We keep hearing the same thing from furniture and door makers: two people stand at the saw all day lifting boards off a stack. I want a gantry loader with vacuum suction cups that takes one board at a time from a stack on the floor and lays it on its own powered roller conveyor, complete with control cabinet. Plan on 60 a year. It has to cost us under €38,000 to build, cabinet and conveyor included.

Boards go up to 2,440 x 1,220 mm and 100 kg, but we also get full-length strips only 600 mm wide. Faces are rough, and the top board can lie 15 mm out of level from one end to the other. Its top is anywhere from 300 to 1,200 mm above the floor. I need a board every 10 seconds, laid within 3 mm of the taught place. The next machine takes boards at 950 mm height and 24 m/min. Customers give us a bay 6 m across the line, with the cabinet door open, and 4.5 m of headroom. Keep the lot under 2.5 t, because many of the floors are thin. The halls are dusty. There's 400 V three-phase on a 32 A socket, and air at 0.6 MPa. Electrics to IEC 60204-1. The customer puts up the fence, and its stop circuit must tie into ours. If the power fails, the board must not drop.

We have what a machine builder of our size has: welding, turning, milling (the portal mill takes about 2.5 m), sheet work, painting and assembly. Outside we can get castings, forgings, extrusions, mouldings, gears, heat treatment, plating and the usual catalogue parts.

The designer's answer:

**What the boards ask for**

The heaviest board is 100 kg. I estimate 215 kg for the carriage and 237 kg for the lifting part with its cups, so the traverse moves 552 kg and the lift 337 kg. Their weights are 5.4 kN and 3.3 kN.

Stack and conveyor stand side by side, with 1,915 mm between their centres. At 1.85 m/s and 3 m/s² that takes 1.915/1.85 + 1.85/3 = 1.65 s each way. The lift runs at 1 m/s and needs about 1.2 s each way to the bottom of a stack. With laying down, suction and release, a cycle comes to about 8 s.

**One column or two**

A single column with a cantilevered beam leaves the far end of the bay open. With the beam I chose, though, it would sag 5,415 x 2,995³/(3 x 206,000 x 190 x 10⁶) = 1.2 mm at full reach, and it would put 16 kN·m into one foot. On two columns with centres 4,000 mm apart, the same tube sags 0.2 mm. Two columns win.

The columns are 300 by 280 mm boxes of 8 mm plate. The load hangs 376 mm in front of the beam's centre, outside a straight column. Each column therefore flares to a base plate 1,550 mm long, so the load's line falls inside the foot. Levelling screws and M16 anchor holes are in the base.

**A beam that doesn't twist**

The overhang twists the beam with 5.4 kN x 0.376 m = 2.0 kN·m. An open section of the same plate has about a thousandth of a closed tube's torsional stiffness, so the beam is a 300 x 350 mm tube. An 8 mm wall weighs about 265 kg and a 12 mm wall about 390 kg. With the mass limit in mind, 8 mm is enough: the twist moves the cups about 0.2 mm at the bottom of the stroke.

Welding distorts such a beam, so rails and racks don't lie on the tube. They lie on welded pads that are milled afterwards, with shoulders to push against. The beam's pads come in two lengths, which our mill takes one after the other. The two size 30 rails are 260 mm apart. Flanges with bolts and dowels join beam and columns, and the dowel holes are reamed once the beam is square.

**Going up and down under 4.5 m**

A telescopic lift would be lower, but it needs a second set of guides and a second drive stage. A plain ram, moving as a whole, tops out at 3,970 mm. That fits, so I take the cheaper ram: a steel tube 180 mm square with a 6 mm wall, on size 25 rails. With all 337 kg taken at the cups, 1,965 mm below the lower blocks, 3 m/s² bends it about 0.6 mm.

**One kind of drive for both axes**

A belt would do for the traverse. The lift wants a positive drive, and a rack gives it. Using rack and pinion on both axes lets them share pinion, drive plate and cheeks, which helps the price at 60 a year.

| | Traverse | Lift |
|---|---|---|
| Motor, reducer | 3 kW, 10:1 | 6 kW, 16:1 |
| Rated force at the rack | 1,500 N | 4,790 N |
| Peak force, limited by the reducer | 3,330 N | 8,000 N |
| Needed at 3 m/s² | 1,660 N, in bursts | 4,320 N |

The pinion has a 60 mm pitch radius, so the motors turn at about 2,940 and 2,550 rpm. The drive plate slides on two milled cheeks to set the backlash. An oil pump feeds the ball blocks and both pinions, and the blocks have wipers against the dust.

The lift's reducer needs two stages for 16:1. It has 155 mm of length, as 105 mm would be less than the 130 mm of the traverse's single stage and would leave few suppliers. Its motor flange still fills the opening in the cover. The lift's brake can pass 43 x 16 = 688 N·m, above the reducer's 480 N·m peak, so the reducer is ordered for 750 N·m at an emergency stop.

**Holding rough boards and narrow strips**

Six large bellows cups along a board's long edges would carry a full board but miss a 600 mm strip. Instead, three bars 1,200 mm long lie across the board, 885 mm apart. Under each is a 20 mm closed-cell foam mat with ten round cells of 92 mm, which seals on rough faces.

Thirty cells have 0.199 m². At 30 kPa, half of what the ejectors reach, they hold 6.0 kN, six times the heaviest board. A centred strip of 600 mm covers four whole cells on each bar, which hold 2.4 kN against its 0.5 kN. A flow valve in each cell shuts when nothing covers it.

The bars are aluminium extrusions, about 200 m a year. Only a channel of 26 x 16 mm in each is pumped down, half a litre. Each bar hangs on two sprung plungers with 25 mm of travel. One pin sits in a hole and the other in a slot, so either end can rise alone.

**The conveyor**

Eighteen bought rollers lie in brackets on two extruded side rails. Their pitch is 177.8 mm, which is 14 links of 12.7 mm, so short chains run from roller to roller. An 82 mm roller at 93 rpm gives 24 m/min. Folded guards of 1.5 mm sheet close the chains in, and screws in the legs set the height.

**Making it at 60 a year**

Castings would need patterns for large parts that laser-cut plate and sawn tube make without tooling. Frame, ram and cup frame are therefore S235 weldments, machined at their seats and holes. Covers and the cabinet's case are folded DC01. Rails, racks, motors, reducers, valves, ejectors and switchgear are bought.

**Cables, cabinet and stopping**

The cabinet stands beside the near column. Its gear is wired on a plate at the bench and goes in with the back. Two trunk cables plug into the column. From these sockets the motor and signal cables rise inside it and follow a cable chain along the beam. A second chain serves the ram.

The cabinet wall beside the braking resistor may reach about 65 °C. A slotted guard of 2 mm sheet, 160 by 500 mm, keeps hands off it. It stands 40 mm out on four spacers, which screw through the wall into the resistor's own.

The emergency stop and the fence open both channels of a safety relay. The drives brake first, then lose torque, and spring brakes close. The suction valves are open without power and the ejectors have check valves.

A switch cuts the traverse to 70% of its speed before each end. It then brings ½ x 552 x 1.295² = 463 J, plus its rotor's share, to a 700 J buffer.

The lift's shock absorbers bear 310 J, and at 70% an overrun would bring them an estimated 290 J. That is too close, so the lift's switch cuts it to 50%, at 5 m/s² to do it in 75 mm of the 120 mm before the next switch. Then 132 J from the weight over the 40 mm stroke and 158 x (0.5/0.7)² = 81 J make 213 J.

**Assembly and service**

Beam and ram get their rails first. The ram is screwed to the carriage plate, and this head is lifted by the ram's eye and hung on the beam's upper blocks. Drives, cup frame, cables and covers follow. The chain guards come off by three screws each; at the outfeed the photocell's rod has to come off first. For work on the lift drive, the ram is lowered onto its shock absorber over the stack's place.

**Check against the brief**

- Yearly 60: not shown. The processes suit it, with no large tooling except extrusion dies; the shop's hours for each machine have to be worked out.
- Cost €38,000: not costed. Shared drive parts, the plain ram, weldments and bought rollers serve it, but suppliers' prices and those hours must be added up before release.
- 100 kg, 2,440 x 1,220 mm and 600 mm strips: met by calculation; grip on rough faces to be tested.
- One board at a time: open. Nothing in the model notices or parts a second board that sticks to the first; a check of the lifted weight by the lift drive's torque, or a device to peel boards apart, has to be worked out.
- 15 mm out of level: met along or across the board, with up to 23.4 of the plungers' 25 mm used when the middle bar has risen 18 mm. The lift must stop within 2 mm of the board switch's 16 mm for that; this and both at once to be tested.
- Stack top 300 to 1,200 mm: met. The mats reach 215 to 1,420 mm, and the controller stays 30 mm inside that.
- 10 s a board: about 8 s calculated, to be tested.
- 3 mm placing: to be tested. The loader doesn't square a board, so the buyer must be asked how true the stacks lie.
- 950 mm and 24 m/min: met, with the rollers' tops at 950 mm and π x 0.082 x 93 = 24 m/min.
- Bay 6 m: met, about 5.4 m with the door open. Headroom 4.5 m: met, 3.97 m.
- 2.5 t: likely, on an estimate of 2,250 kg. That leaves only a tenth, without the second clamp below, so the masses must be summed piece by piece. The anchors' hold in a thin floor has to be calculated too.
- Dust: wipers, covers and cabinet filters are fitted; life to be tested.
- Supply: met. The motors' 9.75 kW takes about 24 A of the socket's 32 A at 400 V, with an efficiency of 85% and a power factor of 0.7, and the ejectors run on 0.6 MPa.
- IEC 60204-1 and the fence: a category 1 stop with two channels is laid out; to be verified.
- Power failure: missed, as a single brake keeps the ram up. The valves keep the suction; holding time to be tested.

Weak spots I must settle before release:

- The lift has one brake and no counterbalance. The brake holds over three times the load and is tested at each start, but the shock absorbers can't catch a free fall. A second, spring-closed clamp between carriage and ram must hold all 337 kg whenever the drive is off; its size, its room on the carriage and its cost have to be worked out, and the model that follows doesn't have it.
- The lift's reducer must bear its 750 N·m in size 115, since a larger case would hit the ram's rack pad. That narrows the choice of supplier, who must confirm the rating.
- Over the conveyor only the controller stops the lift at the rollers. A switch that cuts the lift's drive there, and is bypassed over the stack, has still to be designed in.

design.py (build123d, millimetres) builds the pieces and their assembly, and ends with product, the parts list, where each made piece names the folder of its shop programs. Its other words: bodies: what moves as one, the first standing still; joins: how the copies of a body hold; joints: a tree, each at 0 in the pose drawn; after: joints that move first; holds_by: the pair that keeps a setting, or hand, or load; stops: copies that meet at the end of a range; loops: pins that close a linkage; couples: gears, screws, belts and cables; springs: their two ends; cables: drawn only; order: each copy with the way it comes from, and how far; show: about six seconds of the product at work; stands: false if it is held, hung or bolted down; mounted: what a wall, door or bench holds; along: threaded on before the wire is fixed; yearly: how many are made in a year; spec: the ratings, loads, sizes and flows of such a product; drives: what moves each axis; tools: tool points with their payload; unit: two parts of one bought reducer or screw. Part 1 of 6:

FILE: design.py
"""Two-column gantry loader for wood panels, with round vacuum cups in foam mats, its roller conveyor and its control cabinet.

x runs along the conveyor, y along the beam from the near column's outer face, z up.
The cut edges of plates and sheets are broken by 0.2 to 0.5 mm with a flap disc before they are coated; this is not drawn.
"""
from functools import cache
from math import acos, atan2, cos, degrees, hypot, pi, radians, sin, sqrt, tan
from typing import NamedTuple

from build123d import *


PX, PY, PZ, NX, NY, NZ = (1, 0, 0), (0, 1, 0), (0, 0, 1), (-1, 0, 0), (0, -1, 0), (0, 0, -1)
BOTH = (-1, 1)

# ---------------------------------------------------------------- columns
LENGTH = 4280
COLUMN_W, COLUMN_D, COLUMN_TOP = 300, 280, 2085
COLUMN_T, KNEE_R = 8, 12
KNEE_Z, FLARE = 1030, 30
BASE_L, BASE_W, BASE_T = 1550, 300, 20
TOE_X = COLUMN_W / 2 + (KNEE_Z - BASE_T) * tan(radians(FLARE))
LEVEL_X, LEVEL_Y, ANCHOR_X, ANCHOR_Y = 668, 132, 756, 100
NICHE_X, NICHE_H, NICHE_RIM = 644, 70, 10  # each levelling screw stands in a niche of the column's face
CORBEL_L, CORBEL_H = 120, 185
DIAPHRAGM_Z, DIAPHRAGM_HOLE = 1070, 140
SOCKET_UP, SOCKET_WINDOW, SOCKET_SCREWS = (420, 540), (35, 108), (32, 130)  # heavy connector size 24B, up the rear flank
EARTH_UP, EARTH_Y, EARTH_AT = 320, -300, (-410, 335)  # earth points on that flank, on the conveyor and behind the carriage plate
LUG_T, LUG_L, LUG_AXIS, TOOTHED_WASHER = 1.5, 24, 3.6, (6.4, 11, 0.7)  # washer DIN 6797
AIR_UNIT_Z, AIR_UNIT_SCREWS, AIR_HOLE_Z, AIR_HOLE = 1600, 70, 1780, 20

# ---------------------------------------------------------------- beam
FLANGE_W, FLANGE_Y, FLANGE_T = 410, (-45, 465), 18  # faced after welding
FLANGE_BOLT_X, END_BOLT_X, FLANGE_BOLT_Y, FLANGE_BOLT_PITCH, FLANGE_BOLTS = 178, 72, -22, 106, 5
FLANGE_DOWEL_Y, FLANGE_DOWEL, CABLE_WINDOW = 243, (16, 35), (60, 120)
BOX_Z, BOX_L, BOX_TOP, BOX_T = COLUMN_TOP + 2 * FLANGE_T, 475, 2500, 10
BOX_H = BOX_TOP - BOX_T - BOX_Z
BOX_FRONT_T = 20  # it carries the bumper block
GUSSET_Y, GUSSET_W, GUSSET_H, GUSSET_TIP = (31, 349), 50, 150, 8
BEAM_W, BEAM_H, BEAM_Z, BEAM_L = COLUMN_W, 350, 2305, LENGTH - 2 * BOX_L
BEAM_T = 8
GUIDE_V = (-155, 105)  # from the beam's middle; the lower rail's pad is flush with the beam's underside
BEAM_PADS = 2  # each pad of the beam is in two lengths, which the gantry mill takes in turn
BUMPER_BLOCK, BUMPER_SCREWS, BUMPER_SINK, BUMPER_DOWEL, BUMPER_Z = (90, 50, 115), 76, 28, (16, 40), 2315
BUMPER_D, BUMPER_L, BUFFER_STUD = 80, 80, (12, 16)
DOG_D, DOG_H, SENSING_GAP = 30, 16, 3
EXIT_Z, EXIT_WINDOW = 2350, (120, 40)
TRAY_X, TRAY_Y, TRAY_Z, TRAY_L, TRAY_W, TRAY_H, TRAY_T = -265, 520, 2228, 1650, 148, 40, 2
TRAY_ARM, TRAY_ARM_T, TRAY_ARM_L, TRAY_ARM_HOLE = 40, 6, 190, 22


class Guide(NamedTuple):
    """A profile rail with flanged ball blocks to ISO 12090, and the pad that it lies on, which runs on past each of its ends."""
    width: float
    height: float
    pitch: float
    holes: int
    screw: int
    head: tuple
    block: tuple
    steel: float
    clear: float
    block_holes: tuple
    block_screw: int
    pad: tuple
    run_on: float

    @property
    def length(self):
        return self.pitch * self.holes


GUIDE_30 = Guide(28, 26, 80, 40, 8, (14, 12), (98, 90, 42), 70, 6, (52, 72), 10, (40, 22), 20)
GUIDE_25 = Guide(23, 22, 60, 33, 6, (11, 9), (84, 70, 36), 58, 5.5, (45, 57), 8, (30, 17), 0)
RAIL_SHOULDER, RAIL_LEAD_IN, UNION_L = 3, 0.8, 9

# ---------------------------------------------------------------- rack drives; heights count from the carriage plate
MODULE, PRESSURE_ANGLE, PINION_TEETH, PINION_W, BACKLASH = 3, 20, 40, 32, 0.2
PINION_R, TOOTH_PITCH = MODULE * PINION_TEETH / 2, MODULE * pi
RACK_TEETH, RACK_W, RACK_LINE, RACK_HOLE_Y, RACK_HOLE_PITCH, RACK_HOLES = 87, 29, 26, 9, 140, 6
RACK_L, RACK_AT, RACK_PAD, RACK_RISE = RACK_TEETH * TOOTH_PITCH, 80, (30, 28), 10
RACK_LEDGE, RACK_DOWEL, RACK_DOWELS = 5, (8, 45), 560
TRAVERSE_RACKS, LIFT_RACKS = 4, 2
GUIDE_Y, RACK_Y = (LENGTH - GUIDE_30.length) / 2, (LENGTH - TRAVERSE_RACKS * RACK_L) / 2
CHEEK_H, CHEEK_T, CHEEK_X, CHEEK_Y, CHEEK_LIP, CHEEK_SCREWS = 88, 25, 108, (-92, 50), 15, (-45, 25)
CHEEK_FOOT_SCREWS, CHEEK_DOWELS, CHEEK_DOWEL, CHEEK_SEAT, CHEEK_SEAT_R = 102, 52, (10, 30), (154, 29), 5
PIN_PRESS, PIN_COLLAR, PIN_SINK = 0.02, (12, 1), 14.4  # the diamond pin's collar lies in a countersink of the cheek
DRIVE_PLATE_L, DRIVE_PLATE_Y, DRIVE_PLATE_T, DRIVE_SLOT, TONGUE, TONGUE_PLAY = 250, (-75, 64), 15, 4, 3, 0.2
SPIGOT_D, REDUCER_SQUARE, REDUCER_CIRCLE, SHAFT_D, KEY = 110, 120, 130, 32, (10, 8, 50)  # reducer size 115, key DIN 6885
DRIVE_PLATE_AT = CHEEK_H - TONGUE
REDUCER_AT = DRIVE_PLATE_AT + DRIVE_PLATE_T
JACK_AT = (CHEEK_H + REDUCER_AT) / 2
PINION_AT, PINION_HUB = RACK_AT - (RACK_W + PINION_W) / 2, (56, 26)  # the hub lets the key be long
PINION_FOOT = PINION_AT - PINION_HUB[1]
END_WASHER, BRUSH_Y, SPIGOT_LEAD_IN = (44, 6), -78, 0.8


class Servo(NamedTuple):
    """A flange servo motor to IEC 60072, and the planetary reducer that takes it; torques are rated and peak, in N m, and the reducer's third is for an emergency stop."""
    square: float
    spigot: float
    circle: float
    screw: int
    flange: float
    shaft: float
    key: tuple
    body: float
    length: float
    ratio: int
    reducer: float
    torque: tuple
    reducer_torque: tuple


TRAVERSE_SERVO = Servo(130, 110, 145, 8, 12, 24, (8, 7, 32), 205, 250, 10, 130, (9.55, 28.6), (125, 200, 200))
LIFT_SERVO = Servo(180, 114.3, 200, 12, 18, 35, (10, 8, 32), 155, 208, 16, 155, (19.1, 57), (300, 480, 750))
GEAR_EFFICIENCY, MOTOR_SHAFT_L, MOTOR_KEY_AT, KEY_PROUD, PLUG_H, PLUG_SIDE = 0.94, 46, -24, 3, 42, -20
COLLAR_R, COLLAR_L, COLLAR_SCREW = 34, 20, (24, 10, 16)  # the reducer's clamping collar; its screw: off the axis, off the slit, below the flange

# ---------------------------------------------------------------- carriage; u along the beam from the ram, v up from the beam's middle, w forward
CARRIAGE_Y, CARRIAGE_HALF, CARRIAGE_V, KINK_V, SLANT = 1070, 450, (-215, 440), 15, 30
PLATE_T, SEAT, SEAT_R = 25, 3, 10
PLATE_X = BEAM_W / 2 + GUIDE_30.pad[1] + GUIDE_30.block[2] - SEAT
FOOT_U = CARRIAGE_HALF - (KINK_V - CARRIAGE_V[0]) * tan(radians(SLANT))
BLOCK_U, LIFT_RAIL_U, LIFT_BLOCK_V = (260, 315), 60, (-125, 365)
TRAVERSE_SEAT, LIFT_SEAT = (102, 96), (196, 100)
STRIKER_T, STRIKER_SCREWS, STRIKER_V = 25, 44, BUMPER_Z - BEAM_Z  # as wide and high as the bumper
RAM, RAM_T, RAM_Z, RAM_TOP, RAM_CAP_T = 180, 6, 1470, 3720, 20
RAM_X = PLATE_X + PLATE_T - SEAT + GUIDE_25.block[2] + GUIDE_25.pad[1] + RAM / 2
PINION_REACH = RACK_RISE + RACK_LINE + PINION_R
TRAVERSE_AXIS, LIFT_AXIS = (-230, BEAM_H / 2 + PINION_REACH), (-RAM / 2 - PINION_REACH, 65)
TRAVERSE_SWITCH_U, TRAVERSE_SWITCH_V, LIFT_SWITCH_V, SWITCH_L = (-310, 130), -20, (135, 255), 80
BUFFER_U, BUFFER_W, BUFFER_V = -153, 120, (-175, 295)
ABSORBER, ABSORBER_STROKE, ABSORBER_BUTTON, ABSORBER_NUT = (25, 1.5, 135), 40, (20, 10), (30, 8)  # thread M25 x 1.5 and its length
BUFFER_ARM, BUFFER_ARM_SCREWS, ARM_DOWEL = (40, 70, 115), 44, (12, 35)
NEAR_WINDOW, FAR_WINDOW, WINDOW_SIZE = (-393, 385), (288, 300), (68, 32)
TIE_POST_U, TIE_POST_V, TIE_POST = (-290, -10), 372, (13, 120)
DISTRIBUTOR_AT, DISTRIBUTOR_SIZE, DISTRIBUTOR_SCREWS = (180, 385), (120, 40, 30), 104
PUMP_AT, PUMP_SIZE, PUMP_SCREWS = (390, 310), (80, 180, 90), 204  # in the open behind the plate
PUMP_PORTS, PUMP_PORT_L, PUMP_FILLER = ((75, 15), (-80, 10), (-45, 30)), 10, (30, 15, (-23, 48))
METER_AT, METER_SIZE, METER_SCREWS, METER_PITCH, METER_OUTLET = ((170, 230), (190, 200)), (100, 30, 20), 84, 12, 6  # behind and before the plate
COVER_T, COVER_BACK, COVER_GAP, COVER_SEAM = 1.5, 2, 93, 0.5
COVER_W = RAM_X + RAM / 2 - PLATE_X
COVER_SCREW_U, COVER_SCREW_V, COVER_SLANT_SCREW, COVER_FOOT_SCREW = (150, 400), (120, 320), 110, BLOCK_U[0]
BUMPER_NOTCH, RACK_NOTCH, CHAIN_NOTCH, MOTOR_GAP = (44, 57), (175, 68, 194), (110, 222), (4, 32)

# ---------------------------------------------------------------- ram; heights count from the floor
LIFT_RAIL_Z, LIFT_RACK_TOP, LIFT_PAD_Z = 1720, 3520, (1600, RAM_TOP - RAM_CAP_T)
RIB_Z, RIB_W, RIB_T, RIB_VENT, RIB_VENT_Z = (1535, LIFT_PAD_Z[1]), 55, 2, (50, 14), 3575  # a folded rib backs the rack's pad, and is as high
STOP_SIZE, STOP_Z, STOP_SCREWS, STOP_DOWEL = (RACK_PAD[0], 60, 45), (1765, 3670), 38, (10, 30)
DRIP_SIZE, DRIP_AT, DRIP_SCREWS, DRIP_WELL = (60, 60, 45), (-62, 1565), (18, 30), (-12, 24, 25, 45)
RAM_FLANGE, RAM_BOLT_X, RAM_BOLT_Y, RAM_DOWEL = (220, 280, 20), (-85, 0, 85), 118, (42, 118)
SHELF_Z, SHELF_L, SHELF_DROP, SHELF_W, SHELF_T, SHELF_SCREWS = 1745, 180, 100, 80, 4, (50, 60)
ISLAND_X, ISLAND_SIZE, ISLAND_SCREWS, ISLAND_PORTS = -270, (80, 116, 90), (18, 50), (-22, 16, 14)
JUNCTION_Z, JUNCTION_SIZE, JUNCTION_SCREWS, GLANDS, GLAND_PITCH, GLAND_L = 1612, (60, 150, 125), 145, 6, 22, 22
CLAMP_Z, CLAMP_SIZE, RAM_LANES = (1900, 2300), (64, 34, 20), (-15, 15)

# Bumpers and shock absorbers set the travel; the controller's own limits lie 30 mm inside it. Each axis has two inductive switches, which pass the same dogs without
# touching: the leading one cuts the speed to 70%, 440 mm (lift: to 50%, 120 mm) before the trailing one stops the drive, 15 mm before the end.
# At that speed the loaded head brings 490 J to a bumper, and the loaded ram 213 J to its shock absorber, with its rotor and its weight.
TRAVERSE_RANGE = (BOX_L + BUMPER_L + CARRIAGE_HALF - CARRIAGE_Y, LENGTH - BOX_L - BUMPER_L - CARRIAGE_HALF - CARRIAGE_Y)
STOP_REACH = BUFFER_ARM[1] / 2 + ABSORBER_STROKE + ABSORBER_BUTTON[1] + STOP_SIZE[1] / 2
LIFT_RANGE = (BEAM_Z + BUFFER_V[1] + STOP_REACH - STOP_Z[1], BEAM_Z + BUFFER_V[0] - STOP_REACH - STOP_Z[0])

# ---------------------------------------------------------------- cable chains
# Each is one bought unit, drawn as its two runs and the bend that rolls between them at half speed; the beam's runs change their length by sleeves
CHAIN_W, CHAIN_H, CHAIN_R, CHAIN_LINK, CHAIN_TAB, CHAIN_TAB_HOLE = 100, 44, 100, 74, (50, 4), 22
CHAIN_WALL, CHAIN_STEP, CHAIN_OPENING, SLEEVES = 1.5, 1.8, 76, 2
BEAM_RUN, BEAM_CHAIN_SCREWS, BEAM_CHAIN_FIXED, BEAM_CHAIN_MOVING_U, BEAM_CHAIN_BEND = 400, 120, 1750, -390, 2185
RAM_RUN, RAM_CHAIN_SCREWS, RAM_CHAIN_FIXED, RAM_CHAIN_MOVING, RAM_CHAIN_BEND = 620, 80, 2348, 2695, 3448
BEAM_CHAIN_Z, RAM_CHAIN_U = TRAY_Z + TRAY_T + CHAIN_H / 2, RAM / 2 + CHAIN_H / 2
TRAY_ARM_AT = (120, BEAM_CHAIN_FIXED - CHAIN_TAB_HOLE - TRAY_Y, TRAY_L - 120)
ARM_T, ARM_TAB, ARM_FOOT, ARM_ROOT, ARM_TIP_H, ARM_SCREWS = 8, 60, 60, (62, 142), 62, (38, (82, 122))
ANCHOR_H, ANCHOR_FOOT, ANCHOR_SCREWS = 60, 60, (38, 30)  # the lift chain's fixed end

# ---------------------------------------------------------------- cup frame; x and y count from the ram
HUB_TOP, HUB_T, HUB_END_T, HUB_END_FOOT, WEB_Y, WEB_T = RAM_Z - RAM_FLANGE[2], 15, 10, (70, 1320), 48, 6
SPINE_L, SPINE_W, SPINE_H, SPINE_TOP = 1880, 120, 100, 1400
CROSS_ARM_W, CROSS_ARM_H, CROSS_ARM_END, BAR_PITCH, PLUNGER_Y = 80, 40, 315, 885, 400
SPINE_T, CROSS_ARM_T, TUBE_CAP_T, TUBE_VENT = 5, 4, 3, 6
BRACKET_Y, BRACKET_TOP, BRACKET_T, BOARD_SWITCH_Y = (255, 435), 1340, 12, 348
SLOT = ((4.1, 0), (4.1, -4), (9.5, -4), (9.5, -7), (4.5, -12.5))  # T-slot 8
BAR_L, BAR_W, BAR_H, BAR_Z, BAR_R = 1200, 120, 55, 1190, 4
BAR_T, BAR_SLOT_X, BAR_RIB, BAR_PORT = 4, 30, (32, 8), (51, 18.5)
HEAD_L, HEAD_RISE, BAR_CAP_T, GASKET_T, GASKET_SET = 40, 7, 8, 2, 1.6
CHANNEL, CHANNEL_ROOF = (26, 16), 3
CHANNEL_Y = BAR_RIB[1] + (CHANNEL[1] - BAR_H) / 2
EXTRUSION_L = BAR_L - HEAD_L - BAR_CAP_T - 2 * GASKET_SET
MAT_T = 20
CUPS, CUP_PITCH, CUP_D, FLOW_VALVE = 10, 110, 92, (17, 4, 8, 7)  # round suction cells in each foam mat, and their valves
G_QUARTER, G_PITCH, G_HALF, G_HALF_PITCH = 13.16, 1.337, 20.96, 1.814  # pipe threads G1/4 and G1/2, ISO 228
SADDLE, SADDLE_SCREW_Y, SADDLE_WINDOW, PIN_D, PIN_PLAY, PIN_SLOT = (80, 70, 20), 15, (24.5, 30), 10, 0.2, 14
SADDLE_REAMER = 9.98  # an undersize reamer: only its press fit keeps a bar's pin in
ROD_D, ROD_PLAY, ROD_FOOT, ROD_FLANGE, ROD_COLLAR, PLUNGE = 18, 0.08, (24, 21), (34, 3), 5, 25
GUIDE_D, GUIDE_PRESS, GUIDE_FLANGE, GUIDE_TOP, ROD_CAP = 25, 0.08, (34, 45), 1385, (44, 14)
BUSH, BUSH_PRESS = (20, 20), 0.06  # wrapped bush ISO 3547, 18 x 20 x 20
SPRING_D, SPRING_WIRE, SPRING_COILS, SPRING_FREE = 33, 2.5, 6, 80
ROD_FOOT_Z, PIN_Z = BAR_Z + BAR_H + 1, BAR_Z + BAR_H + SADDLE[2] / 2
SPRING_Z = ROD_FOOT_Z + ROD_FOOT[1] + ROD_FLANGE[1]
GUIDE_Z, SPRING_L = SPRING_Z + ROD_COLLAR + PLUNGE, BRACKET_TOP - BRACKET_T - SPRING_Z
EJECTOR_X, EJECTOR_SIZE, EJECTOR_SCREWS, EJECTOR_PORTS, TUBE_PITCH = (-240, -195, -150), (36, 170, 50), 70, 30, 18
EJECTOR_HOSE_Z, EJECTOR_PLUG_Z, HOSE_D, NIPPLE_H = 18, 40, 19, 35

# ---------------------------------------------------------------- conveyor; x and y count from its middle
CONVEYOR_X, CONVEYOR_Y, CONVEYOR_L, CONVEYOR_W = 690, 1155, 3130, 1340
SIDE_Z, SIDE_H, SIDE_W, SIDE_GROOVES, SIDE_BULGE = 585, 255, 50, (60, 99, 172), 7
SIDE_T, SIDE_DECK, SIDE_WEBS, SIDE_PORTS, SIDE_PORT_IN = 4, 12, (99, 172), (30, 225), 25
SIDE_JOIN_X, SIDE_JOIN_H = (40, 85), (45, 205)  # holes for the plates that join the next conveyor
ROLLERS, ROLLER_D, ROLLER_TOP, LINK_PITCH, ROLLER_LINKS, DRIVE_LINKS = 18, 82, 950, 12.7, 14, 33
ROLLER_PITCH, ROLLER_Z = ROLLER_LINKS * LINK_PITCH, ROLLER_TOP - ROLLER_D / 2
SPROCKET_TEETH, SPROCKET_W, SPROCKET_HUB, TRACK_Y, AXLE_D = 14, 7.2, 45, (595, 623), 17  # chain 08B-1
SPROCKET_R = LINK_PITCH / 2 / sin(pi / SPROCKET_TEETH)
STAND_Y, STAND_W, STAND_T, STAND_FOOT, STAND_TOP, STAND_SCREW = 650, 32, 4, 30, 942, 17
AXLE_FLATS, AXLE_PLAY, STAND_LEAD_IN, ROLLER_END = (12, 3.5), 0.3, 1.5, 573
POST_X, POST_Y, POST_W, POST_TOP, POST_SCREW_Z = 1552, 689, 45, 990, (950, 975)  # y is the post's outer face
POST_T, POST_FOOT, POST_SCREW_Y, POST_PLUG = 5, 8, 657, (3, 8)
ROD_Z, SENSOR_ROD_D, PHOTOCELL_Y = 1012, 16, -570
HOLDER_W, HOLDER_T, HOLDER_RISE = 24, 6, 40  # as set; raised in the slots, boards to 80 mm
GUARD_T, GUARD_TOP, GUARD_Y, GUARD_DROP, GUARD_GAP = 1.5, 947, 576, 865, 2  # the chain case
GUARD_LAP, GUARD_SCREWS, GUARD_SCREW_PITCH, TROUGH_Y, TROUGH_Z = 14, 3, 660, 579, (855, 884)
HOOD_X, HOOD_DROP, HOOD_GAP, HOOD_FOOT, HOOD_SCREW_X = (-52, 57), 62, 8, 86, 73  # the drive chain's hood, from the gearmotor's shaft
PANEL_T = 3
LEG_X, LEG_Y, LEG_W, LEG_D, LEG_T, LEG_Z = 1005, 658, 240, 80, 4, 30
LEG_CAP, LEG_CAP_SCREWS, LEG_CAP_SCREW_Y = (330, 92, 8), 290, 648
LEG_BOLT_X, LEG_BOLT_Z, LEG_SLOT_Z, LEG_SLOT = 92, 208, (60, 164), 14
FOOT_PLATE, FOOT_Y, UPRIGHT, UPRIGHT_SLOT_Z = (280, 110, 10), 618, (220, 290, 6), (60, 240)
FOOT_ANCHORS = (140, -30)  # for the site's M12 floor anchors
JACK_Y, JACK_Z, JACK_BAR = 606, 198, (50, 16)
CROSS_W, CROSS_H, CROSS_T = 150, 200, 6
LEG_TOP = SIDE_Z - LEG_CAP[2]
TERMINAL_Y, TERMINAL_SIZE, TERMINAL_SCREWS = -480, (100, 140, 80), 164
MOUNT_W, MOUNT_T, MOUNT_DROP, MOUNT_SCREWS, GEARBOX_CIRCLE, GEARBOX_SLOT = 110, 6, 160, 64, 85, 6
GEARBOX_Y, GEARBOX_Z, OUTPUT_D = CONVEYOR_W / 2 - SIDE_W, ROLLER_Z - DRIVE_LINKS * LINK_PITCH, 25  # worm gearbox size 050

# ---------------------------------------------------------------- control cabinet; x counts from its middle, y back from its door's face
CABINET_AT, CABINET_W, CABINET_D, CABINET_H = (-400, -480, 0), 600, 400, 1650
CABINET_T, RIM_W, DECK_LIP, BACK_LIP = 2, 30, 120, 34
BAND_H, BAND_D, BAND_Z = 44, 24, (0, 46, 1606)
DOOR_W, DOOR_D, DOOR_Z = 572, 20, (94, 1600)
SEAL_W, SEAL_T, SEAL_LAP = 10, 6, 3  # the door's edge sinks 2 mm into it
HINGE_AT, HINGE_Z, HINGE_D, HINGE_L, HINGE_PIN, DOOR_SWING = (293.5, 7), (300, 1400), 13, 40, (8, 30), 110
STAY_BLOCK, STAY_X, STAY_Z, STAY_W, STAY_T, STAY_PLAY = 20, (175, 65), 125, 18, 3, 0.3  # the stay's pivots on the door and on the floor's lip
STAY_SCREW = ((13, 3.1), (8, 4), (6, 9))  # head, shoulder and thread of DIN 923 M6
LOCK_AT, LOCK_SIZE, LOCK_HEAD = (-245, 900), (30, 145, 6), 18
LOCK_TURN, LOCK_SHAFT, LOCK_SQUARE, CAM_SIZE = 90, 12, 8, (40, 20, 3)
EYE_X, EYE_Y, EYE_RING, EYE_COLLAR = 260, (55, 365), (21, 6, 26), (30, 10, 20)  # eye bolt DIN 580 M12
BACK_SCREW_Y, BACK_SCREW_Z = 381, (240, 630, 1020, 1410)
OPERATOR_Z, OPERATOR_SIZE = 1395, (350, 315, 3)
OPERATOR_STUDS, OPERATOR_WINDOW = (320, 284), (296, 260)
SCREEN_Y, SCREEN_BEZEL, SCREEN_GLASS = 38, (204, 156, 6), (154, 100, 1)
SCREEN_CASE, SCREEN_STUDS = (174, 126, 40), (190, 142, 10)
BUTTONS, BUTTON_Y, BUTTON_PITCH = ("Power lamp", "Mode switch", "Start button", "Stop button", "Emergency stop"), -87, 62
NECK_D, NECK_PITCH, NECK_L, BUTTON_L, RING_NUT, HOLE_PLAY = 22, 1.5, 14, 48, (27, 6), 0.5  # mounting size 22 of IEC 60947-5-1
MAIN_AT, MAIN_PLATE, MAIN_KNOB, MAIN_CASE = (115, 1537), (80, 2), (54, 12, 30), 70
INLET_AT, INLET_SIZE, INLET_GLAND, SPARE_AT = (120, 180), (105, 110, 50), (30, 25), (127, 55)
INLET_SCREWS, INLET_NECK = (76, 80), (28, 10)
EARTH_CORE_DROP = 10  # the supply's earth core passes the neck this far below the phases
RESISTOR_AT, RESISTOR_SCREWS, RESISTOR_SIZE = (134, 551), (67, 402), (90, 430, 40)
SPACER_AF, SPACER_L, SPACER_STUD = 8, 40, (5, 8)  # stainless spacers keep the resistor's heat off the side wall
RESISTOR_X = CABINET_W / 2 - CABINET_T - SPACER_L
WALL_GUARD_SIZE, WALL_GUARD_SLOT = (160, 500, 34), (108, 8, 23, 16)  # outside, on the same spacers; 8 mm stay open between its edge and the wall
FILTER_AT, FILTER_SIZE, FILTER_SLOT = (140, 1420), (152, 152, 12), (108, 8, 7, 15)
FAN_AT, FILTER_WINDOW, FILTER_SCREWS, FILTER_REACH, FAN_REACH = (-20, 250), 120, 134, 20, 62
OUTLET_Y, OUTLET_Z, OUTLET_GLAND, TRUNK_D = (340, 280, 220), 120, (32, 1.5, 36, 12, 40), 18  # glands M32 x 1.5
BOND_AT, DOOR_BOND_AT = (320, 200), (220, 200)  # earth studs in the right side and the door
SOCKET_PLUG, SOCKET_LOCK, MAINS_PLUG = (95, 120), (56, 14, 8), (-690, -45, 30)

# The gear inside; x as before, and heights from the floor
BOARD_W, BOARD_Z, BOARD_T, STANDOFF_L, STANDOFF_X, STANDOFF_Z = 500, (380, 1560), 4, 20, 230, (400, 970, 1540)
DEVICE_RAIL_Z, DEVICE_RAIL_L, DEVICE_RAIL_SCREWS, TOP_HAT = (1440, 1180, 450), 480, 200, (35, 27, 7.5, 1)  # top-hat rail EN 60715, 35 x 7.5
DRIVES_Z, DRIVE_LUGS, SIGNAL_W, POWER_W, CROSSING_W = 820, 20, 20, 42, 64  # signal, power and crossing cables run at these distances from the mounting plate
FEED_W = 95  # and the 24 V feeds at this one, in front of the controller


class Device(NamedTuple):
    """Switchgear on the mounting plate: where its copies stand, its width, height and depth, its levers or plugs, and its rail."""
    xs: tuple
    size: tuple
    ways: int
    rail: int = None

    @property
    def z(self):
        return DRIVES_Z if self.rail is None else DEVICE_RAIL_Z[self.rail]


BREAKERS = {"Inverter breaker": (-45, 6), "Traverse breaker": (10, 16), "Lift breaker": (65, 20)}  # place and amperes
RAIL_DEVICES = {"Contactor": Device((200, 140), (45, 85, 90), 1, 0), **{name: Device((x,), (54, 85, 70), 3, 0) for name, (x, _) in BREAKERS.items()},
                "Control breaker": Device((-115,), (36, 85, 70), 2, 0), "Power supply": Device((-190,), (70, 125, 120), 4, 0),
                "Controller": Device((-150,), (170, 100, 80), 6, 1), "Safety relay": Device((200,), (45, 100, 115), 1, 1),
                "End bracket": Device((-225, 205), (10, 56, 45), 1, 2)}
TERMINALS = {"Terminal strip": Device((-10,), (420, 60, 70), 28, 2)}  # between the two end brackets
MOTOR_DRIVES = {"Inverter": Device((-150,), (70, 170, 140), 2), "Traverse servo drive": Device((-20,), (90, 250, 200), 4),
                "Lift servo drive": Device((105,), (120, 250, 200), 4)}
DEVICES = RAIL_DEVICES | TERMINALS | MOTOR_DRIVES

# ---------------------------------------------------------------- screws and holes
COARSE = {4: 0.7, 5: 0.8, 6: 1, 8: 1.25, 10: 1.5, 12: 1.75, 16: 2}
CLEARANCE = {4: 4.5, 5: 5.5, 6: 6.6, 8: 9, 10: 11, 12: 13.5, 16: 17.5}
COUNTERBORE = {6: (11, 7), 8: (15, 9), 10: (18, 11), 12: (20, 13)}
CAP_HEAD = {4: (7, 3), 5: (8.5, 4), 6: (10, 5), 8: (13, 6), 10: (16, 8), 12: (18, 10), 16: (24, 14)}  # across, key
BUTTON_HEAD = {5: (9.5, 2.75, 3), 6: (10.5, 3.3, 4), 8: (14, 4.4, 5)}  # across, high, key
HEXAGON = {4: (7, 2.8, 3.2), 6: (10, 4, 5.2), 8: (13, 5.3, 6.8), 12: (18, 7.5, 10.8), 16: (24, 10, 14.8)}  # across flats, head, nut
WASHER = {8: (8.4, 16, 1.6), 12: (13, 24, 2.5)}
CLINCH, STANDOFF_D = (8.7, 2, 6.4, 0.9), 8.7  # self-clinching nut M5: its body and its shank; standoff M6
SUNK_HEAD, DRILL_POINT, TAP_RUN_OUT = 2.24, 0.3, 1.6  # in diameters, diameters and pitches
RIM_CHAMFER = 1


class Holes(NamedTuple):
    """Like holes: their mouths, the way into the piece, and their sizes. With a pitch they are tapped."""
    at: list
    along: tuple
    d: float
    depth: float
    pitch: float = 0
    blind: bool = False
    head: tuple = None
    sunk: float = 0
    reamed: bool = False


def tapped(mouths, along, size, depth, blind=False, pitch=None):
    return Holes(mouths, along, size, depth, pitch or COARSE[size], blind)


def clear(mouths, along, size, depth, **more):
    return Holes(mouths, along, CLEARANCE[size], depth, **more)


def reamed(mouths, along, d, depth, **more):
    return Holes(mouths, along, d, depth, reamed=True, **more)


def dowelled(mouths, along, dowel):
    """Blind holes that take half of a dowel each."""
    return reamed(mouths, along, dowel[0], dowel[1] / 2 + 1, blind=True)


def grid(xs, ys, zs):
    return [(x, y, z) for x in xs for y in ys for z in zs]


def pair(spread, middle=0):
    return [middle - spread / 2, middle + spread / 2]


def row(count, pitch, middle=0):
    return [middle + (k - (count - 1) / 2) * pitch for k in range(count)]


def at(origin=(0, 0, 0), z=PZ, x=None):
    return Plane(origin, x_dir=x, z_dir=z).location


def spot(place, point):
    return tuple((place * Location(point)).position)


def against(way):
    return tuple(-Vector(way))


# ---------------------------------------------------------------- features
def turned(*outline):
    """A solid of revolution about z through (radius, z) corners."""
    with BuildPart() as part:
        with BuildSketch(Plane.XZ):
            Polygon(*outline, align=None)
        revolve(axis=Axis.Z)
    return part.part


def drill(*patterns):
    for h in patterns:
        r = h.d / 2
        mouth = [(h.head[0] / 2, 0), (h.head[0] / 2, -h.head[1]), (r, -h.head[1])] if h.head else [(h.sunk / 2, 0), (r, r - h.sunk / 2)] if h.sunk else [(r, 0)]
        core, floor = r - h.pitch / 2, -h.depth - TAP_RUN_OUT * h.pitch
        pilot = [(core, -h.depth), (core, floor)] if h.pitch else []
        end = [*pilot, (0, floor - 2 * DRILL_POINT * core)] if h.blind else [(0, -h.depth)]
        tool = turned((0, 0), *mouth, (r, -h.depth), *end)
        with Locations([at(p, against(h.along)) for p in h.at]):
            add(tool, mode=Mode.SUBTRACT)


def block(xs, ys, zs, mode=Mode.ADD):
    with Locations((sum(xs) / 2, sum(ys) / 2, sum(zs) / 2)):
        Box(abs(xs[1] - xs[0]), abs(ys[1] - ys[0]), abs(zs[1] - zs[0]), mode=mode)


def pegs(feet, along, d, length, mode=Mode.ADD):
    with Locations([at(p, along) for p in feet]):
        Cylinder(d / 2, length, align=(Align.CENTER, Align.CENTER, Align.MIN), mode=mode)


def hexagon(across, z0, z1, mode=Mode.ADD):
    with BuildSketch(Plane.XY.offset(z0)) as six:
        RegularPolygon(across / 2, 6, major_radius=False)
    extrude(six.sketch, amount=z1 - z0, mode=mode)


def slab(length, width, radius, z0, z1, mode=Mode.ADD):
    with BuildSketch(Plane.XY.offset(z0)) as face:
        RectangleRounded(length, width, radius)
    extrude(face.sketch, amount=z1 - z0, mode=mode)


def sector(radii, start, sweep, zs, mode=Mode.ADD):
    with BuildSketch(Plane.XZ.rotated((0, 0, start))) as section:
        with Locations((sum(radii) / 2, sum(zs) / 2)):
            Rectangle(radii[1] - radii[0], zs[1] - zs[0])
    revolve(section.sketch, Axis.Z, sweep, mode=mode)


def folded(plane, corners, t, r):
    """The section of bent sheet, from the corners of its middle line and the inside radius."""
    with BuildSketch(plane) as section:
        with BuildLine():
            FilletPolyline(*corners, radius=r + t / 2)
        trace(line_width=t)
    return section.sketch


def bend_radius(t):
    return t if t < 6 else 1.5 * t


def flange(a, b, top, height, t, short=0):
    """Folds a flange down from the edge a to b of a sheet whose upper face is at top; the sheet lies left of the edge."""
    way = (Vector(b) - Vector(a)).normalized()
    plane = Plane(Vector(*a, top) + way * short, x_dir=way.cross(Vector(PZ)), z_dir=-way)
    r = bend_radius(t)
    section = folded(plane, [(-t / 4, -t / 2), (r + t / 2, -t / 2), (r + t / 2, -height)], t, r)
    extrude(section, amount=(Vector(b) - Vector(a)).length - 2 * short, dir=way)


def plain_plate(length, width, t, *patterns):
    with BuildPart() as plate:
        with BuildSketch():
            Rectangle(length, width)
        extrude(amount=t)
        drill(*patterns)
    return plate.part


def disc(d, height, hole):
    with BuildPart() as part:
        pegs([(0, 0, 0)], PZ, d, height)
        chamfer(part.edges().group_by(Axis.Z)[-1], RIM_CHAMFER)
        drill(hole)
    return part.part


def box_tube(width, height, wall, length, *patterns):
    with BuildPart() as tube:
        with BuildSketch():
            RectangleRounded(width, height, 2 * wall)
            RectangleRounded(width - 2 * wall, height - 2 * wall, wall, mode=Mode.SUBTRACT)
        extrude(amount=length)
        drill(*patterns)
    return tube.part


def flat_bar(xs, ys, zs, *patterns):
    with BuildPart() as bar:
        block(xs, ys, zs)
        drill(*patterns)
    return bar.part


# ================================================================ columns
COLUMN_IN = (COLUMN_W - 2 * COLUMN_T, COLUMN_D - 2 * COLUMN_T)
LEVEL_HOLES = tapped(grid(pair(2 * LEVEL_X), pair(2 * LEVEL_Y), [BASE_T]), NZ, 16, BASE_T)
BASE_ANCHOR_HOLES = clear(grid(pair(2 * ANCHOR_X), pair(2 * ANCHOR_Y), [BASE_T]), NZ, 16, BASE_T)  # for the site's M16 floor anchors
FLARE_OUT, FLARE_UP = (cos(radians(FLARE)), 0, sin(radians(FLARE))), (-sin(radians(FLARE)), 0, cos(radians(FLARE)))
EARTH_POINT, *SOCKETS = [at(Vector(TOE_X, 0, BASE_T) + Vector(FLARE_UP) * up, FLARE_OUT, FLARE_UP) for up in (EARTH_UP, *SOCKET_UP)]
SOCKET_SCREW_AT = grid(pair(SOCKET_SCREWS[0]), pair(SOCKET_SCREWS[1]), [0])
ENTRY_HOLES = [tapped([spot(s, p) for s in SOCKETS for p in SOCKET_SCREW_AT], against(FLARE_OUT), 4, COLUMN_T),
               tapped([tuple(EARTH_POINT.position)], against(FLARE_OUT), 6, COLUMN_T),
               tapped(grid([COLUMN_W / 2], pair(AIR_UNIT_SCREWS), [AIR_UNIT_Z]), NX, 6, COLUMN_T)]
CORBEL_ANGLE = atan2(CORBEL_L, CORBEL_H)
CORBEL_SPAN = (COLUMN_T / tan(CORBEL_ANGLE), hypot(CORBEL_L, CORBEL_H) - COLUMN_T * tan(CORBEL_ANGLE))
FLANGE_BOLT_AT = (grid(pair(2 * FLANGE_BOLT_X), [FLANGE_BOLT_Y + k * FLANGE_BOLT_PITCH for k in range(FLANGE_BOLTS)], [FLANGE_T])
                  + grid(pair(2 * END_BOLT_X), [FLANGE_BOLT_Y], [FLANGE_T]))
# The dowel holes are reamed through both plates together, with the beam bolted on and squared; the dowels go in last.
FLANGE_DOWELS = reamed(grid(pair(2 * FLANGE_BOLT_X), [FLANGE_DOWEL_Y], [FLANGE_T]), NZ, FLANGE_DOWEL[0], FLANGE_T, sunk=FLANGE_DOWEL[0] + 2 * RIM_CHAMFER)
CAP_HOLES = [tapped(FLANGE_BOLT_AT, NZ, 16, FLANGE_T), FLANGE_DOWELS]
BEAM_FLANGE_HOLES = [clear(FLANGE_BOLT_AT, NZ, 16, FLANGE_T), FLANGE_DOWELS]


@cache
def make_base_plate():
    with BuildPart() as plate:
        slab(BASE_L, BASE_W, BASE_T / 4, 0, BASE_T)
        drill(LEVEL_HOLES, BASE_ANCHOR_HOLES)
    return plate.part


@cache
def make_column_face():
    toe, top = TOE_X - NICHE_RIM, BASE_T + NICHE_H
    half = [(NICHE_X, BASE_T), (NICHE_X, top), (toe - NICHE_H * tan(radians(FLARE)), top), (toe, BASE_T), (TOE_X, BASE_T), (COLUMN_W / 2, KNEE_Z),
            (COLUMN_W / 2, COLUMN_TOP)]
    with BuildPart() as face:
        with BuildSketch() as outline:
            Polygon(*half, *[(-x, y) for x, y in reversed(half)], align=None)
            fillet(outline.vertices().filter_by_position(Axis.Y, top, KNEE_Z), KNEE_R)
        extrude(amount=COLUMN_T)
    return face.part


@cache
def make_flank():
    x, knee = (COLUMN_W - COLUMN_T) / 2, KNEE_Z - COLUMN_T / 2 * tan(radians(FLARE / 2))
    toe = BASE_T + COLUMN_T / 2 * sin(radians(FLARE))
    with BuildPart() as flank:
        section = folded(Plane.XZ, [(x, COLUMN_TOP), (x, knee), (x + (knee - toe) * tan(radians(FLARE)), toe)], COLUMN_T, KNEE_R)
        extrude(section, amount=COLUMN_IN[1] / 2, both=True)
    return flank.part


@cache
def make_entry_flank():
    """The near column's rear flank, where cables and air go in."""
    with BuildPart() as flank:
        add(make_flank())
        with BuildSketch(*[Plane(s) for s in SOCKETS]):
            RectangleRounded(*SOCKET_WINDOW, COLUMN_T / 2)
        extrude(amount=-COLUMN_T, mode=Mode.SUBTRACT)
        pegs([(COLUMN_W / 2, 0, AIR_HOLE_Z)], NX, AIR_HOLE, COLUMN_T, Mode.SUBTRACT)
        drill(*ENTRY_HOLES)
    return flank.part


@cache
def make_diaphragm():
    with BuildPart() as plate:
        with BuildSketch():
            Rectangle(*COLUMN_IN)
            Circle(DIAPHRAGM_HOLE / 2, mode=Mode.SUBTRACT)
        extrude(amount=COLUMN_T)
    return plate.part


@cache
def make_corbel_cheek():
    with BuildPart() as cheek:
        with BuildSketch():
            Polygon((0, 0), (0, -CORBEL_H), (CORBEL_L, 0), align=None)
        extrude(amount=COLUMN_T)
    return cheek.part


@cache
def make_corbel_plate():
    return plain_plate(COLUMN_IN[0], CORBEL_SPAN[1] - CORBEL_SPAN[0], COLUMN_T)


def joint_outline():
    with BuildSketch() as outline:
        with Locations((0, sum(FLANGE_Y) / 2)):
            RectangleRounded(FLANGE_W, FLANGE_Y[1] - FLANGE_Y[0], 5)
        with Locations((0, COLUMN_D / 2)):
            RectangleRounded(*CABLE_WINDOW, 20, mode=Mode.SUBTRACT)
    return outline.sketch


def joint_plate(holes):
    with BuildPart() as plate:
        extrude(joint_outline(), amount=FLANGE_T)
        drill(*holes)
    return plate.part


@cache
def make_cap_plate():
    return joint_plate(CAP_HOLES)


# ================================================================ beam
BUMPER_Y = BOX_L - BUMPER_BLOCK[1] / 2
BUMPER_AT = (BUMPER_Y - BOX_L / 2, BUMPER_Z - BOX_Z - BOX_H / 2, BOX_FRONT_T)
BOX_FRONT_HOLES = [tapped(grid([BUMPER_AT[0]], pair(BUMPER_SCREWS, BUMPER_AT[1]), [BOX_FRONT_T]), NZ, 12, BOX_FRONT_T),
                   reamed([BUMPER_AT], NZ, BUMPER_DOWEL[0], BOX_FRONT_T)]
DOG_Y = [CARRIAGE_Y + end + u for end, u in zip(TRAVERSE_RANGE, reversed(TRAVERSE_SWITCH_U))]
BEAM_HOLES = tapped(grid([BEAM_W / 2], [-TRAVERSE_SWITCH_V], [y - BOX_L for y in DOG_Y]), NX, 6, BEAM_T)
BUMPER_BLOCK_HOLES = [clear(grid([0], pair(BUMPER_SCREWS), [BUMPER_BLOCK[0]]), NZ, 12, BUMPER_BLOCK[0], head=(COUNTERBORE[12][0], BUMPER_SINK)),
                      tapped([(BUMPER_BLOCK[1] / 2, 0, PLATE_X - COLUMN_W / 2)], NX, BUFFER_STUD[0], BUFFER_STUD[1] + 3, blind=True),
                      dowelled([(0, 0, 0)], PZ, BUMPER_DOWEL)]
TRAY_ARM_HOLES = tapped(grid([0], [TRAY_ARM_HOLE], pair(BEAM_CHAIN_SCREWS, -TRAY_X - BEAM_W / 2)), PX, 6, TRAY_ARM_T)
TRAY_SCREW_AT = grid(TRAY_ARM_AT, pair(BEAM_CHAIN_SCREWS), [TRAY_T])


def rail_holes(g, z, parts=1):
    return grid(row(g.holes // parts, g.pitch, g.length / parts / 2), [0], [z])


def rack_holes(racks, z, count=RACK_HOLES, pitch=RACK_HOLE_PITCH):
    return grid([x for k in range(racks) for x in row(count, pitch, (k + 0.5) * RACK_L)], [RACK_HOLE_Y], [z])


def rack_dowel_holes(racks, z, depth, blind=False):
    """Two in each length, reamed through rack and pad together once the pitch across the joints is set."""
    return reamed(rack_holes(racks, z, 2, RACK_DOWELS), NZ, RACK_DOWEL[0], depth, blind=blind)


def rack_pad_holes(racks):
    return [tapped(rack_holes(racks, 0), NZ, 8, 17, blind=True), rack_dowel_holes(racks, 0, RACK_DOWEL[1] - RACK_W + 3, blind=True)]


BEAM_RAIL_PAD_HOLES = tapped(rail_holes(GUIDE_30, 0, BEAM_PADS), NZ, GUIDE_30.screw, 13, blind=True)
BEAM_RACK_PAD_HOLES = rack_pad_holes(TRAVERSE_RACKS // BEAM_PADS)
RACK_PAD_Y = (-RACK_RISE, RACK_PAD[1] - RACK_RISE)


@cache
def make_beam_flange():
    return joint_plate(BEAM_FLANGE_HOLES)


@cache
def make_box_front():
    return plain_plate(BOX_L, BOX_H, BOX_FRONT_T, *BOX_FRONT_HOLES)


@cache
def make_box_back():
    with BuildPart() as plate:
        with BuildSketch():
            Rectangle(BOX_L, BOX_H)
            with Locations(((COLUMN_D - BOX_L) / 2, EXIT_Z - BOX_Z - BOX_H / 2)):
                SlotOverall(*EXIT_WINDOW, mode=Mode.SUBTRACT)
        extrude(amount=BOX_T)
    return plate.part


@cache
def make_box_end():
    return plain_plate(COLUMN_W - BOX_T - BOX_FRONT_T, BOX_H, BOX_T)


@cache
def make_box_top():
    return plain_plate(COLUMN_W, BOX_L, BOX_T)


@cache
def make_gusset():
    with BuildPart() as gusset:
        with BuildSketch():
            Polygon((0, 0), (GUSSET_W, 0), (GUSSET_W, GUSSET_TIP), (GUSSET_TIP, GUSSET_H), (0, GUSSET_H), align=None)
        extrude(amount=BOX_T / 2, both=True)
    return gusset.part


@cache
def make_beam_tube():
    return box_tube(BEAM_W, BEAM_H, BEAM_T, BEAM_L, BEAM_HOLES)


# The pads' seats and shoulders are milled on the welded beam or ram, all from one zero. Rails and racks are pushed against the shoulders, on bare metal.
def rail_pad(g, length, holes):
    width, t = g.pad
    with BuildPart() as pad:
        block((0, length), pair(width), (-t, RAIL_SHOULDER))
        block((0, length), (-g.width / 2, width / 2), (0, RAIL_SHOULDER), Mode.SUBTRACT)
        drill(holes)
    return pad.part


def rack_pad(span, *patterns):
    with BuildPart() as pad:
        block(span, RACK_PAD_Y, (-RACK_PAD[0], RACK_LEDGE))
        block(span, (0, RACK_PAD_Y[1]), (0, RACK_LEDGE), Mode.SUBTRACT)
        drill(*patterns)
    return pad.part


@cache
def make_beam_rail_pad():
    return rail_pad(GUIDE_30, GUIDE_30.length / BEAM_PADS, BEAM_RAIL_PAD_HOLES)


@cache
def make_beam_rack_pad():
    return rack_pad((0, TRAVERSE_RACKS * RACK_L / BEAM_PADS), *BEAM_RACK_PAD_HOLES)


@cache
def make_bumper_block():
    return flat_bar(pair(BUMPER_BLOCK[1]), pair(BUMPER_BLOCK[2]), (0, BUMPER_BLOCK[0]), *BUMPER_BLOCK_HOLES)


DOG_HOLE = clear([(0, 0, DOG_H)], NZ, 6, DOG_H, sunk=SUNK_HEAD * 6)


@cache
def make_switch_dog():
    return disc(DOG_D, DOG_H, DOG_HOLE)


@cache
def make_tray_arm():
    with BuildPart() as arm:
        with BuildSketch():
            Rectangle(TRAY_ARM, TRAY_ARM_T, align=Align.MIN)
            Rectangle(TRAY_ARM_T, TRAY_ARM, align=Align.MIN)
        extrude(amount=TRAY_ARM_L)
        drill(TRAY_ARM_HOLES)
    return arm.part


@cache
def make_chain_tray():
    y, z = (TRAY_W - TRAY_T) / 2, TRAY_T / 2
    with BuildPart() as tray:
        extrude(folded(Plane.YZ, [(-y, TRAY_H), (-y, z), (y, z), (y, TRAY_H)], TRAY_T, TRAY_T), amount=TRAY_L, dir=PX)
        drill(clear(TRAY_SCREW_AT, NZ, 6, TRAY_T))
    return tray.part


# ================================================================ carriage
CARRIAGE = at((PLATE_X, CARRIAGE_Y, BEAM_Z), PX, PY)
TRAVERSE_DRIVE = CARRIAGE * at((*TRAVERSE_AXIS, 0), NZ, PX)
LIFT_DRIVE = CARRIAGE * at((*LIFT_AXIS, PLATE_T), PZ, NY)

DRIVES = (TRAVERSE_DRIVE, LIFT_DRIVE)
ARM_AT = (BEAM_CHAIN_MOVING_U - ARM_TAB, BEAM_CHAIN_Z + 2 * CHAIN_R + CHAIN_H / 2 - BEAM_Z, 0)
ANCHOR_PLACE = (RAM_CHAIN_U + 2 * CHAIN_R + CHAIN_H / 2, RAM_CHAIN_FIXED - CHAIN_TAB_HOLE - BEAM_Z, PLATE_T)
TRAVERSE_BLOCKS = [(u, v) for v, half in zip(GUIDE_V, BLOCK_U) for u in pair(2 * half)]
LIFT_BLOCKS = [(u, v) for v in LIFT_BLOCK_V for u in pair(2 * LIFT_RAIL_U)]
LIMIT_SWITCH_AT = [[(u, TRAVERSE_SWITCH_V) for u in TRAVERSE_SWITCH_U], [(0, v) for v in LIFT_SWITCH_V]]
# The plate hangs by its seats' upper edges on the upper traverse blocks, and the near edges of the lift blocks' seats square the ram to the beam.
TRAVERSE_SEATS = [(u, v - (v > 0) * (TRAVERSE_SEAT[1] - GUIDE_30.block[1]) / 2) for u, v in TRAVERSE_BLOCKS]
LIFT_SEATS = [((LIFT_SEAT[0] - GUIDE_25.block[1]) / 2 - LIFT_RAIL_U, v) for v in LIFT_BLOCK_V]
DRIVE_SCREW_AT = grid(pair(2 * CHEEK_X), CHEEK_SCREWS, [0])
CHEEK_MID, INTO_PLATE = sum(CHEEK_Y) / 2, (PZ, NZ)
METERS = [at((*METER_AT[0], 0), NZ, PX), at((*METER_AT[1], PLATE_T), PZ, PY)]
METER_HOLES = clear(grid(pair(METER_SCREWS), [0], [METER_SIZE[2]]), NZ, 6, METER_SIZE[2])


def on_plate(drive, points):
    """Points of a drive, in the carriage plate's frame."""
    return [spot(CARRIAGE.inverse() * drive, p) for p in points]


def under_cheeks(drive, spread, depth):
    return on_plate(drive, grid(pair(2 * CHEEK_X), pair(spread, CHEEK_MID), [-depth]))


def cover_screws(side):
    """Mouths and ways in, round one half of the plate's rim."""
    s, c, w = sin(radians(SLANT)), cos(radians(SLANT)), PLATE_T / 2
    return [(grid([side * u for u in COVER_SCREW_U], [CARRIAGE_V[1]], [w]), NY),
            (grid([side * CARRIAGE_HALF], COVER_SCREW_V, [w]), (-side, 0, 0)),
            ([(side * (CARRIAGE_HALF - COVER_SLANT_SCREW * s), KINK_V - COVER_SLANT_SCREW * c, w)], (-side * c, s, 0)),
            ([(side * COVER_FOOT_SCREW, CARRIAGE_V[0], w)], PY)]


TRAVERSE_BLOCK_HOLES = clear([p for u, v in TRAVERSE_BLOCKS for p in grid(pair(GUIDE_30.block_holes[0], u), pair(GUIDE_30.block_holes[1], v), [PLATE_T])],
                             NZ, 10, PLATE_T, head=COUNTERBORE[10])
LIFT_BLOCK_HOLES = clear([p for u, v in LIFT_BLOCKS for p in grid(pair(GUIDE_25.block_holes[1], u), pair(GUIDE_25.block_holes[0], v), [0])],
                         PZ, 8, PLATE_T, head=COUNTERBORE[8])
BUFFER_ARM_SCREW_HOLES = clear(grid([BUFFER_U], [s for v in BUFFER_V for s in pair(BUFFER_ARM_SCREWS, v)], [0]), PZ, 12, PLATE_T, head=COUNTERBORE[12])
ARM_DOWEL_HOLES = dowelled(grid([BUFFER_U], BUFFER_V, [PLATE_T]), NZ, ARM_DOWEL)
CHEEK_SCREW_HOLES = [clear(under_cheeks(d, CHEEK_FOOT_SCREWS, PLATE_T), against(way), 10, PLATE_T) for d, way in zip(DRIVES, INTO_PLATE)]
CHEEK_DOWEL_HOLES = [dowelled(under_cheeks(d, CHEEK_DOWELS, SEAT), way, CHEEK_DOWEL) for d, way in zip(DRIVES, INTO_PLATE)]
CHEEK_SEATS = [[p[:2] for p in on_plate(d, grid(pair(2 * CHEEK_X), [CHEEK_MID], [0]))] for d in DRIVES]
PLATE_HOLES = [
    TRAVERSE_BLOCK_HOLES, LIFT_BLOCK_HOLES, BUFFER_ARM_SCREW_HOLES, *CHEEK_SCREW_HOLES,
    *[tapped(on_plate(d, [(0, BRUSH_Y, 0)]), way, 8, 14, blind=True) for d, way in zip(DRIVES, INTO_PLATE)],
    tapped(grid(TIE_POST_U, [TIE_POST_V], [PLATE_T])
           + grid([ARM_AT[0] + ARM_SCREWS[0]], [ARM_AT[1] + h for h in ARM_SCREWS[1]], [PLATE_T])
           + grid([ANCHOR_PLACE[0] + ANCHOR_SCREWS[0]], pair(ANCHOR_SCREWS[1], ANCHOR_PLACE[1]), [PLATE_T]), NZ, 8, PLATE_T),
    tapped(grid(pair(DISTRIBUTOR_SCREWS, DISTRIBUTOR_AT[0]), [DISTRIBUTOR_AT[1]], [PLATE_T]) + [(*spot(m, p)[:2], PLATE_T) for m in METERS for p in METER_HOLES.at]
           + grid([PUMP_AT[0]], pair(PUMP_SCREWS, PUMP_AT[1]), [PLATE_T]) + [(*EARTH_AT, PLATE_T)], NZ, 6, PLATE_T),
    tapped([(*p, PLATE_T) for switches in LIMIT_SWITCH_AT for p in switches], NZ, 18, PLATE_T, pitch=1)]
RIM_HOLES = [tapped(mouths, along, 5, 13, blind=True) for side in BOTH for mouths, along in cover_screws(side)]
STRIKER_U = CARRIAGE_HALF - STRIKER_T
STRIKER_THREADS = [tapped(grid([side * STRIKER_U], pair(STRIKER_SCREWS, STRIKER_V), [PLATE_T / 2]), (-side, 0, 0), 10, 24, blind=True) for side in BOTH]
STRIKER_HOLES = clear(grid([PLATE_T / 2], pair(STRIKER_SCREWS), [STRIKER_T]), NZ, 10, STRIKER_T, head=COUNTERBORE[10])
BUFFER_ARM_HOLES = [tapped(grid([0], pair(BUFFER_ARM_SCREWS), [0]), PZ, 12, 21, blind=True), dowelled([(0, 0, 0)], PZ, ARM_DOWEL),
                    tapped([(0, BUFFER_ARM[1] / 2, BUFFER_W - PLATE_T)], NY, ABSORBER[0], BUFFER_ARM[1], pitch=ABSORBER[1])]  # one arm serves above and below


def carriage_outline():
    """A recess in each side takes a striker."""
    recess_top = STRIKER_V + BUMPER_D / 2 + 4
    half = [(FOOT_U, CARRIAGE_V[0]), (STRIKER_U, KINK_V - STRIKER_T / tan(radians(SLANT))), (STRIKER_U, recess_top), (CARRIAGE_HALF, recess_top),
            (CARRIAGE_HALF, CARRIAGE_V[1])]
    with BuildSketch() as outline:
        Polygon(*half, *[(-u, v) for u, v in reversed(half)], align=None)
        fillet(outline.vertices(), 3)
        with Locations(NEAR_WINDOW, FAR_WINDOW):
            SlotOverall(*WINDOW_SIZE, mode=Mode.SUBTRACT)
    return outline.sketch


@cache
def make_carriage_plate():
    with BuildPart() as plate:
        extrude(carriage_outline(), amount=PLATE_T)
        with BuildSketch():  # seats for the traverse's blocks and its drive's cheeks
            with Locations(TRAVERSE_SEATS):
                RectangleRounded(*TRAVERSE_SEAT, SEAT_R)
            with Locations(CHEEK_SEATS[0]):
                RectangleRounded(*CHEEK_SEAT, CHEEK_SEAT_R, rotation=90)
        extrude(amount=SEAT, mode=Mode.SUBTRACT)
        with BuildSketch(Plane.XY.offset(PLATE_T)):  # and for the lift's
            with Locations(LIFT_SEATS):
                RectangleRounded(*LIFT_SEAT, SEAT_R)
            with Locations(CHEEK_SEATS[1]):
                RectangleRounded(*CHEEK_SEAT, CHEEK_SEAT_R)
        extrude(amount=-SEAT, mode=Mode.SUBTRACT)
        drill(*PLATE_HOLES, *RIM_HOLES, *STRIKER_THREADS, ARM_DOWEL_HOLES, *CHEEK_DOWEL_HOLES)
    return plate.part


@cache
def make_striker():
    """Meets the whole face of a bumper."""
    return flat_bar(pair(BUMPER_D), pair(BUMPER_D), (0, STRIKER_T), STRIKER_HOLES)


@cache
def cover_shell():
    """The far cover's front and four folded walls, which lie on the plate's rim."""
    t, (low, top) = COVER_T, CARRIAGE_V
    corners = [(COVER_GAP, low + t), (FOOT_U - t * tan(radians(45 - SLANT / 2)), low + t), (CARRIAGE_HALF - t, KINK_V + t * tan(radians(SLANT / 2))),
               (CARRIAGE_HALF - t, top - t), (COVER_GAP, top - t)]
    with BuildPart() as cover:
        with BuildSketch(Plane.XY.offset(COVER_W)):
            Polygon(*corners, align=None)
        extrude(amount=-t)
        for a, b in zip(corners, corners[1:]):
            flange(a, b, COVER_W, COVER_W - COVER_BACK, t, COVER_SEAM)
        with Locations(Location((CARRIAGE_HALF, KINK_V, 0)), Location((CARRIAGE_HALF, KINK_V, 0), -SLANT)):  # the bumper meets the striker here
            Box(BUMPER_NOTCH[0], 2 * BUMPER_NOTCH[1], 2 * BUMPER_NOTCH[0], mode=Mode.SUBTRACT)
        drill(*[clear(mouths, against(along), 5, t) for mouths, along in cover_screws(1)])
    return cover.part


@cache
def make_far_cover():
    with BuildPart() as cover:
        add(cover_shell())
        block((0, ANCHOR_PLACE[0] + 6), pair(4 * COVER_T, CARRIAGE_V[1]), CHAIN_NOTCH, Mode.SUBTRACT)  # both runs of the chain
        block((0, RAM / 2 + CHAIN_H + 6), pair(4 * COVER_T, CARRIAGE_V[0]), CHAIN_NOTCH, Mode.SUBTRACT)  # its moving run
    return cover.part


@cache
def make_near_cover():
    reach = LIFT_SERVO.square / 2 + MOTOR_GAP[0]
    with BuildPart() as cover:
        add(mirror(cover_shell(), about=Plane.YZ, mode=Mode.PRIVATE))
        for v in CARRIAGE_V:  # the rack, its rib, the stops and the shock absorber
            block((-RACK_NOTCH[0], 0), pair(4 * COVER_T, v), RACK_NOTCH[1:], Mode.SUBTRACT)
        block((LIFT_AXIS[0] - reach, 0), (LIFT_AXIS[1] - reach, LIFT_AXIS[1] + reach + MOTOR_GAP[1]), pair(4 * COVER_T, COVER_W), Mode.SUBTRACT)  # the motor and its cables
    return cover.part


@cache
def make_buffer_arm():
    return flat_bar(pair(BUFFER_ARM[0]), pair(BUFFER_ARM[1]), (0, BUFFER_ARM[2]), *BUFFER_ARM_HOLES)


ARM_TIP = pair(BEAM_CHAIN_SCREWS + 20, TRAY_X - PLATE_X)
ARM_HOLES = [tapped(grid(pair(BEAM_CHAIN_SCREWS, TRAY_X - PLATE_X), [0], [CHAIN_TAB_HOLE - ARM_TAB]), PY, 6, ARM_T),
             clear(grid([-ARM_T], ARM_SCREWS[1], [-ARM_SCREWS[0]]), PX, 8, ARM_T)]
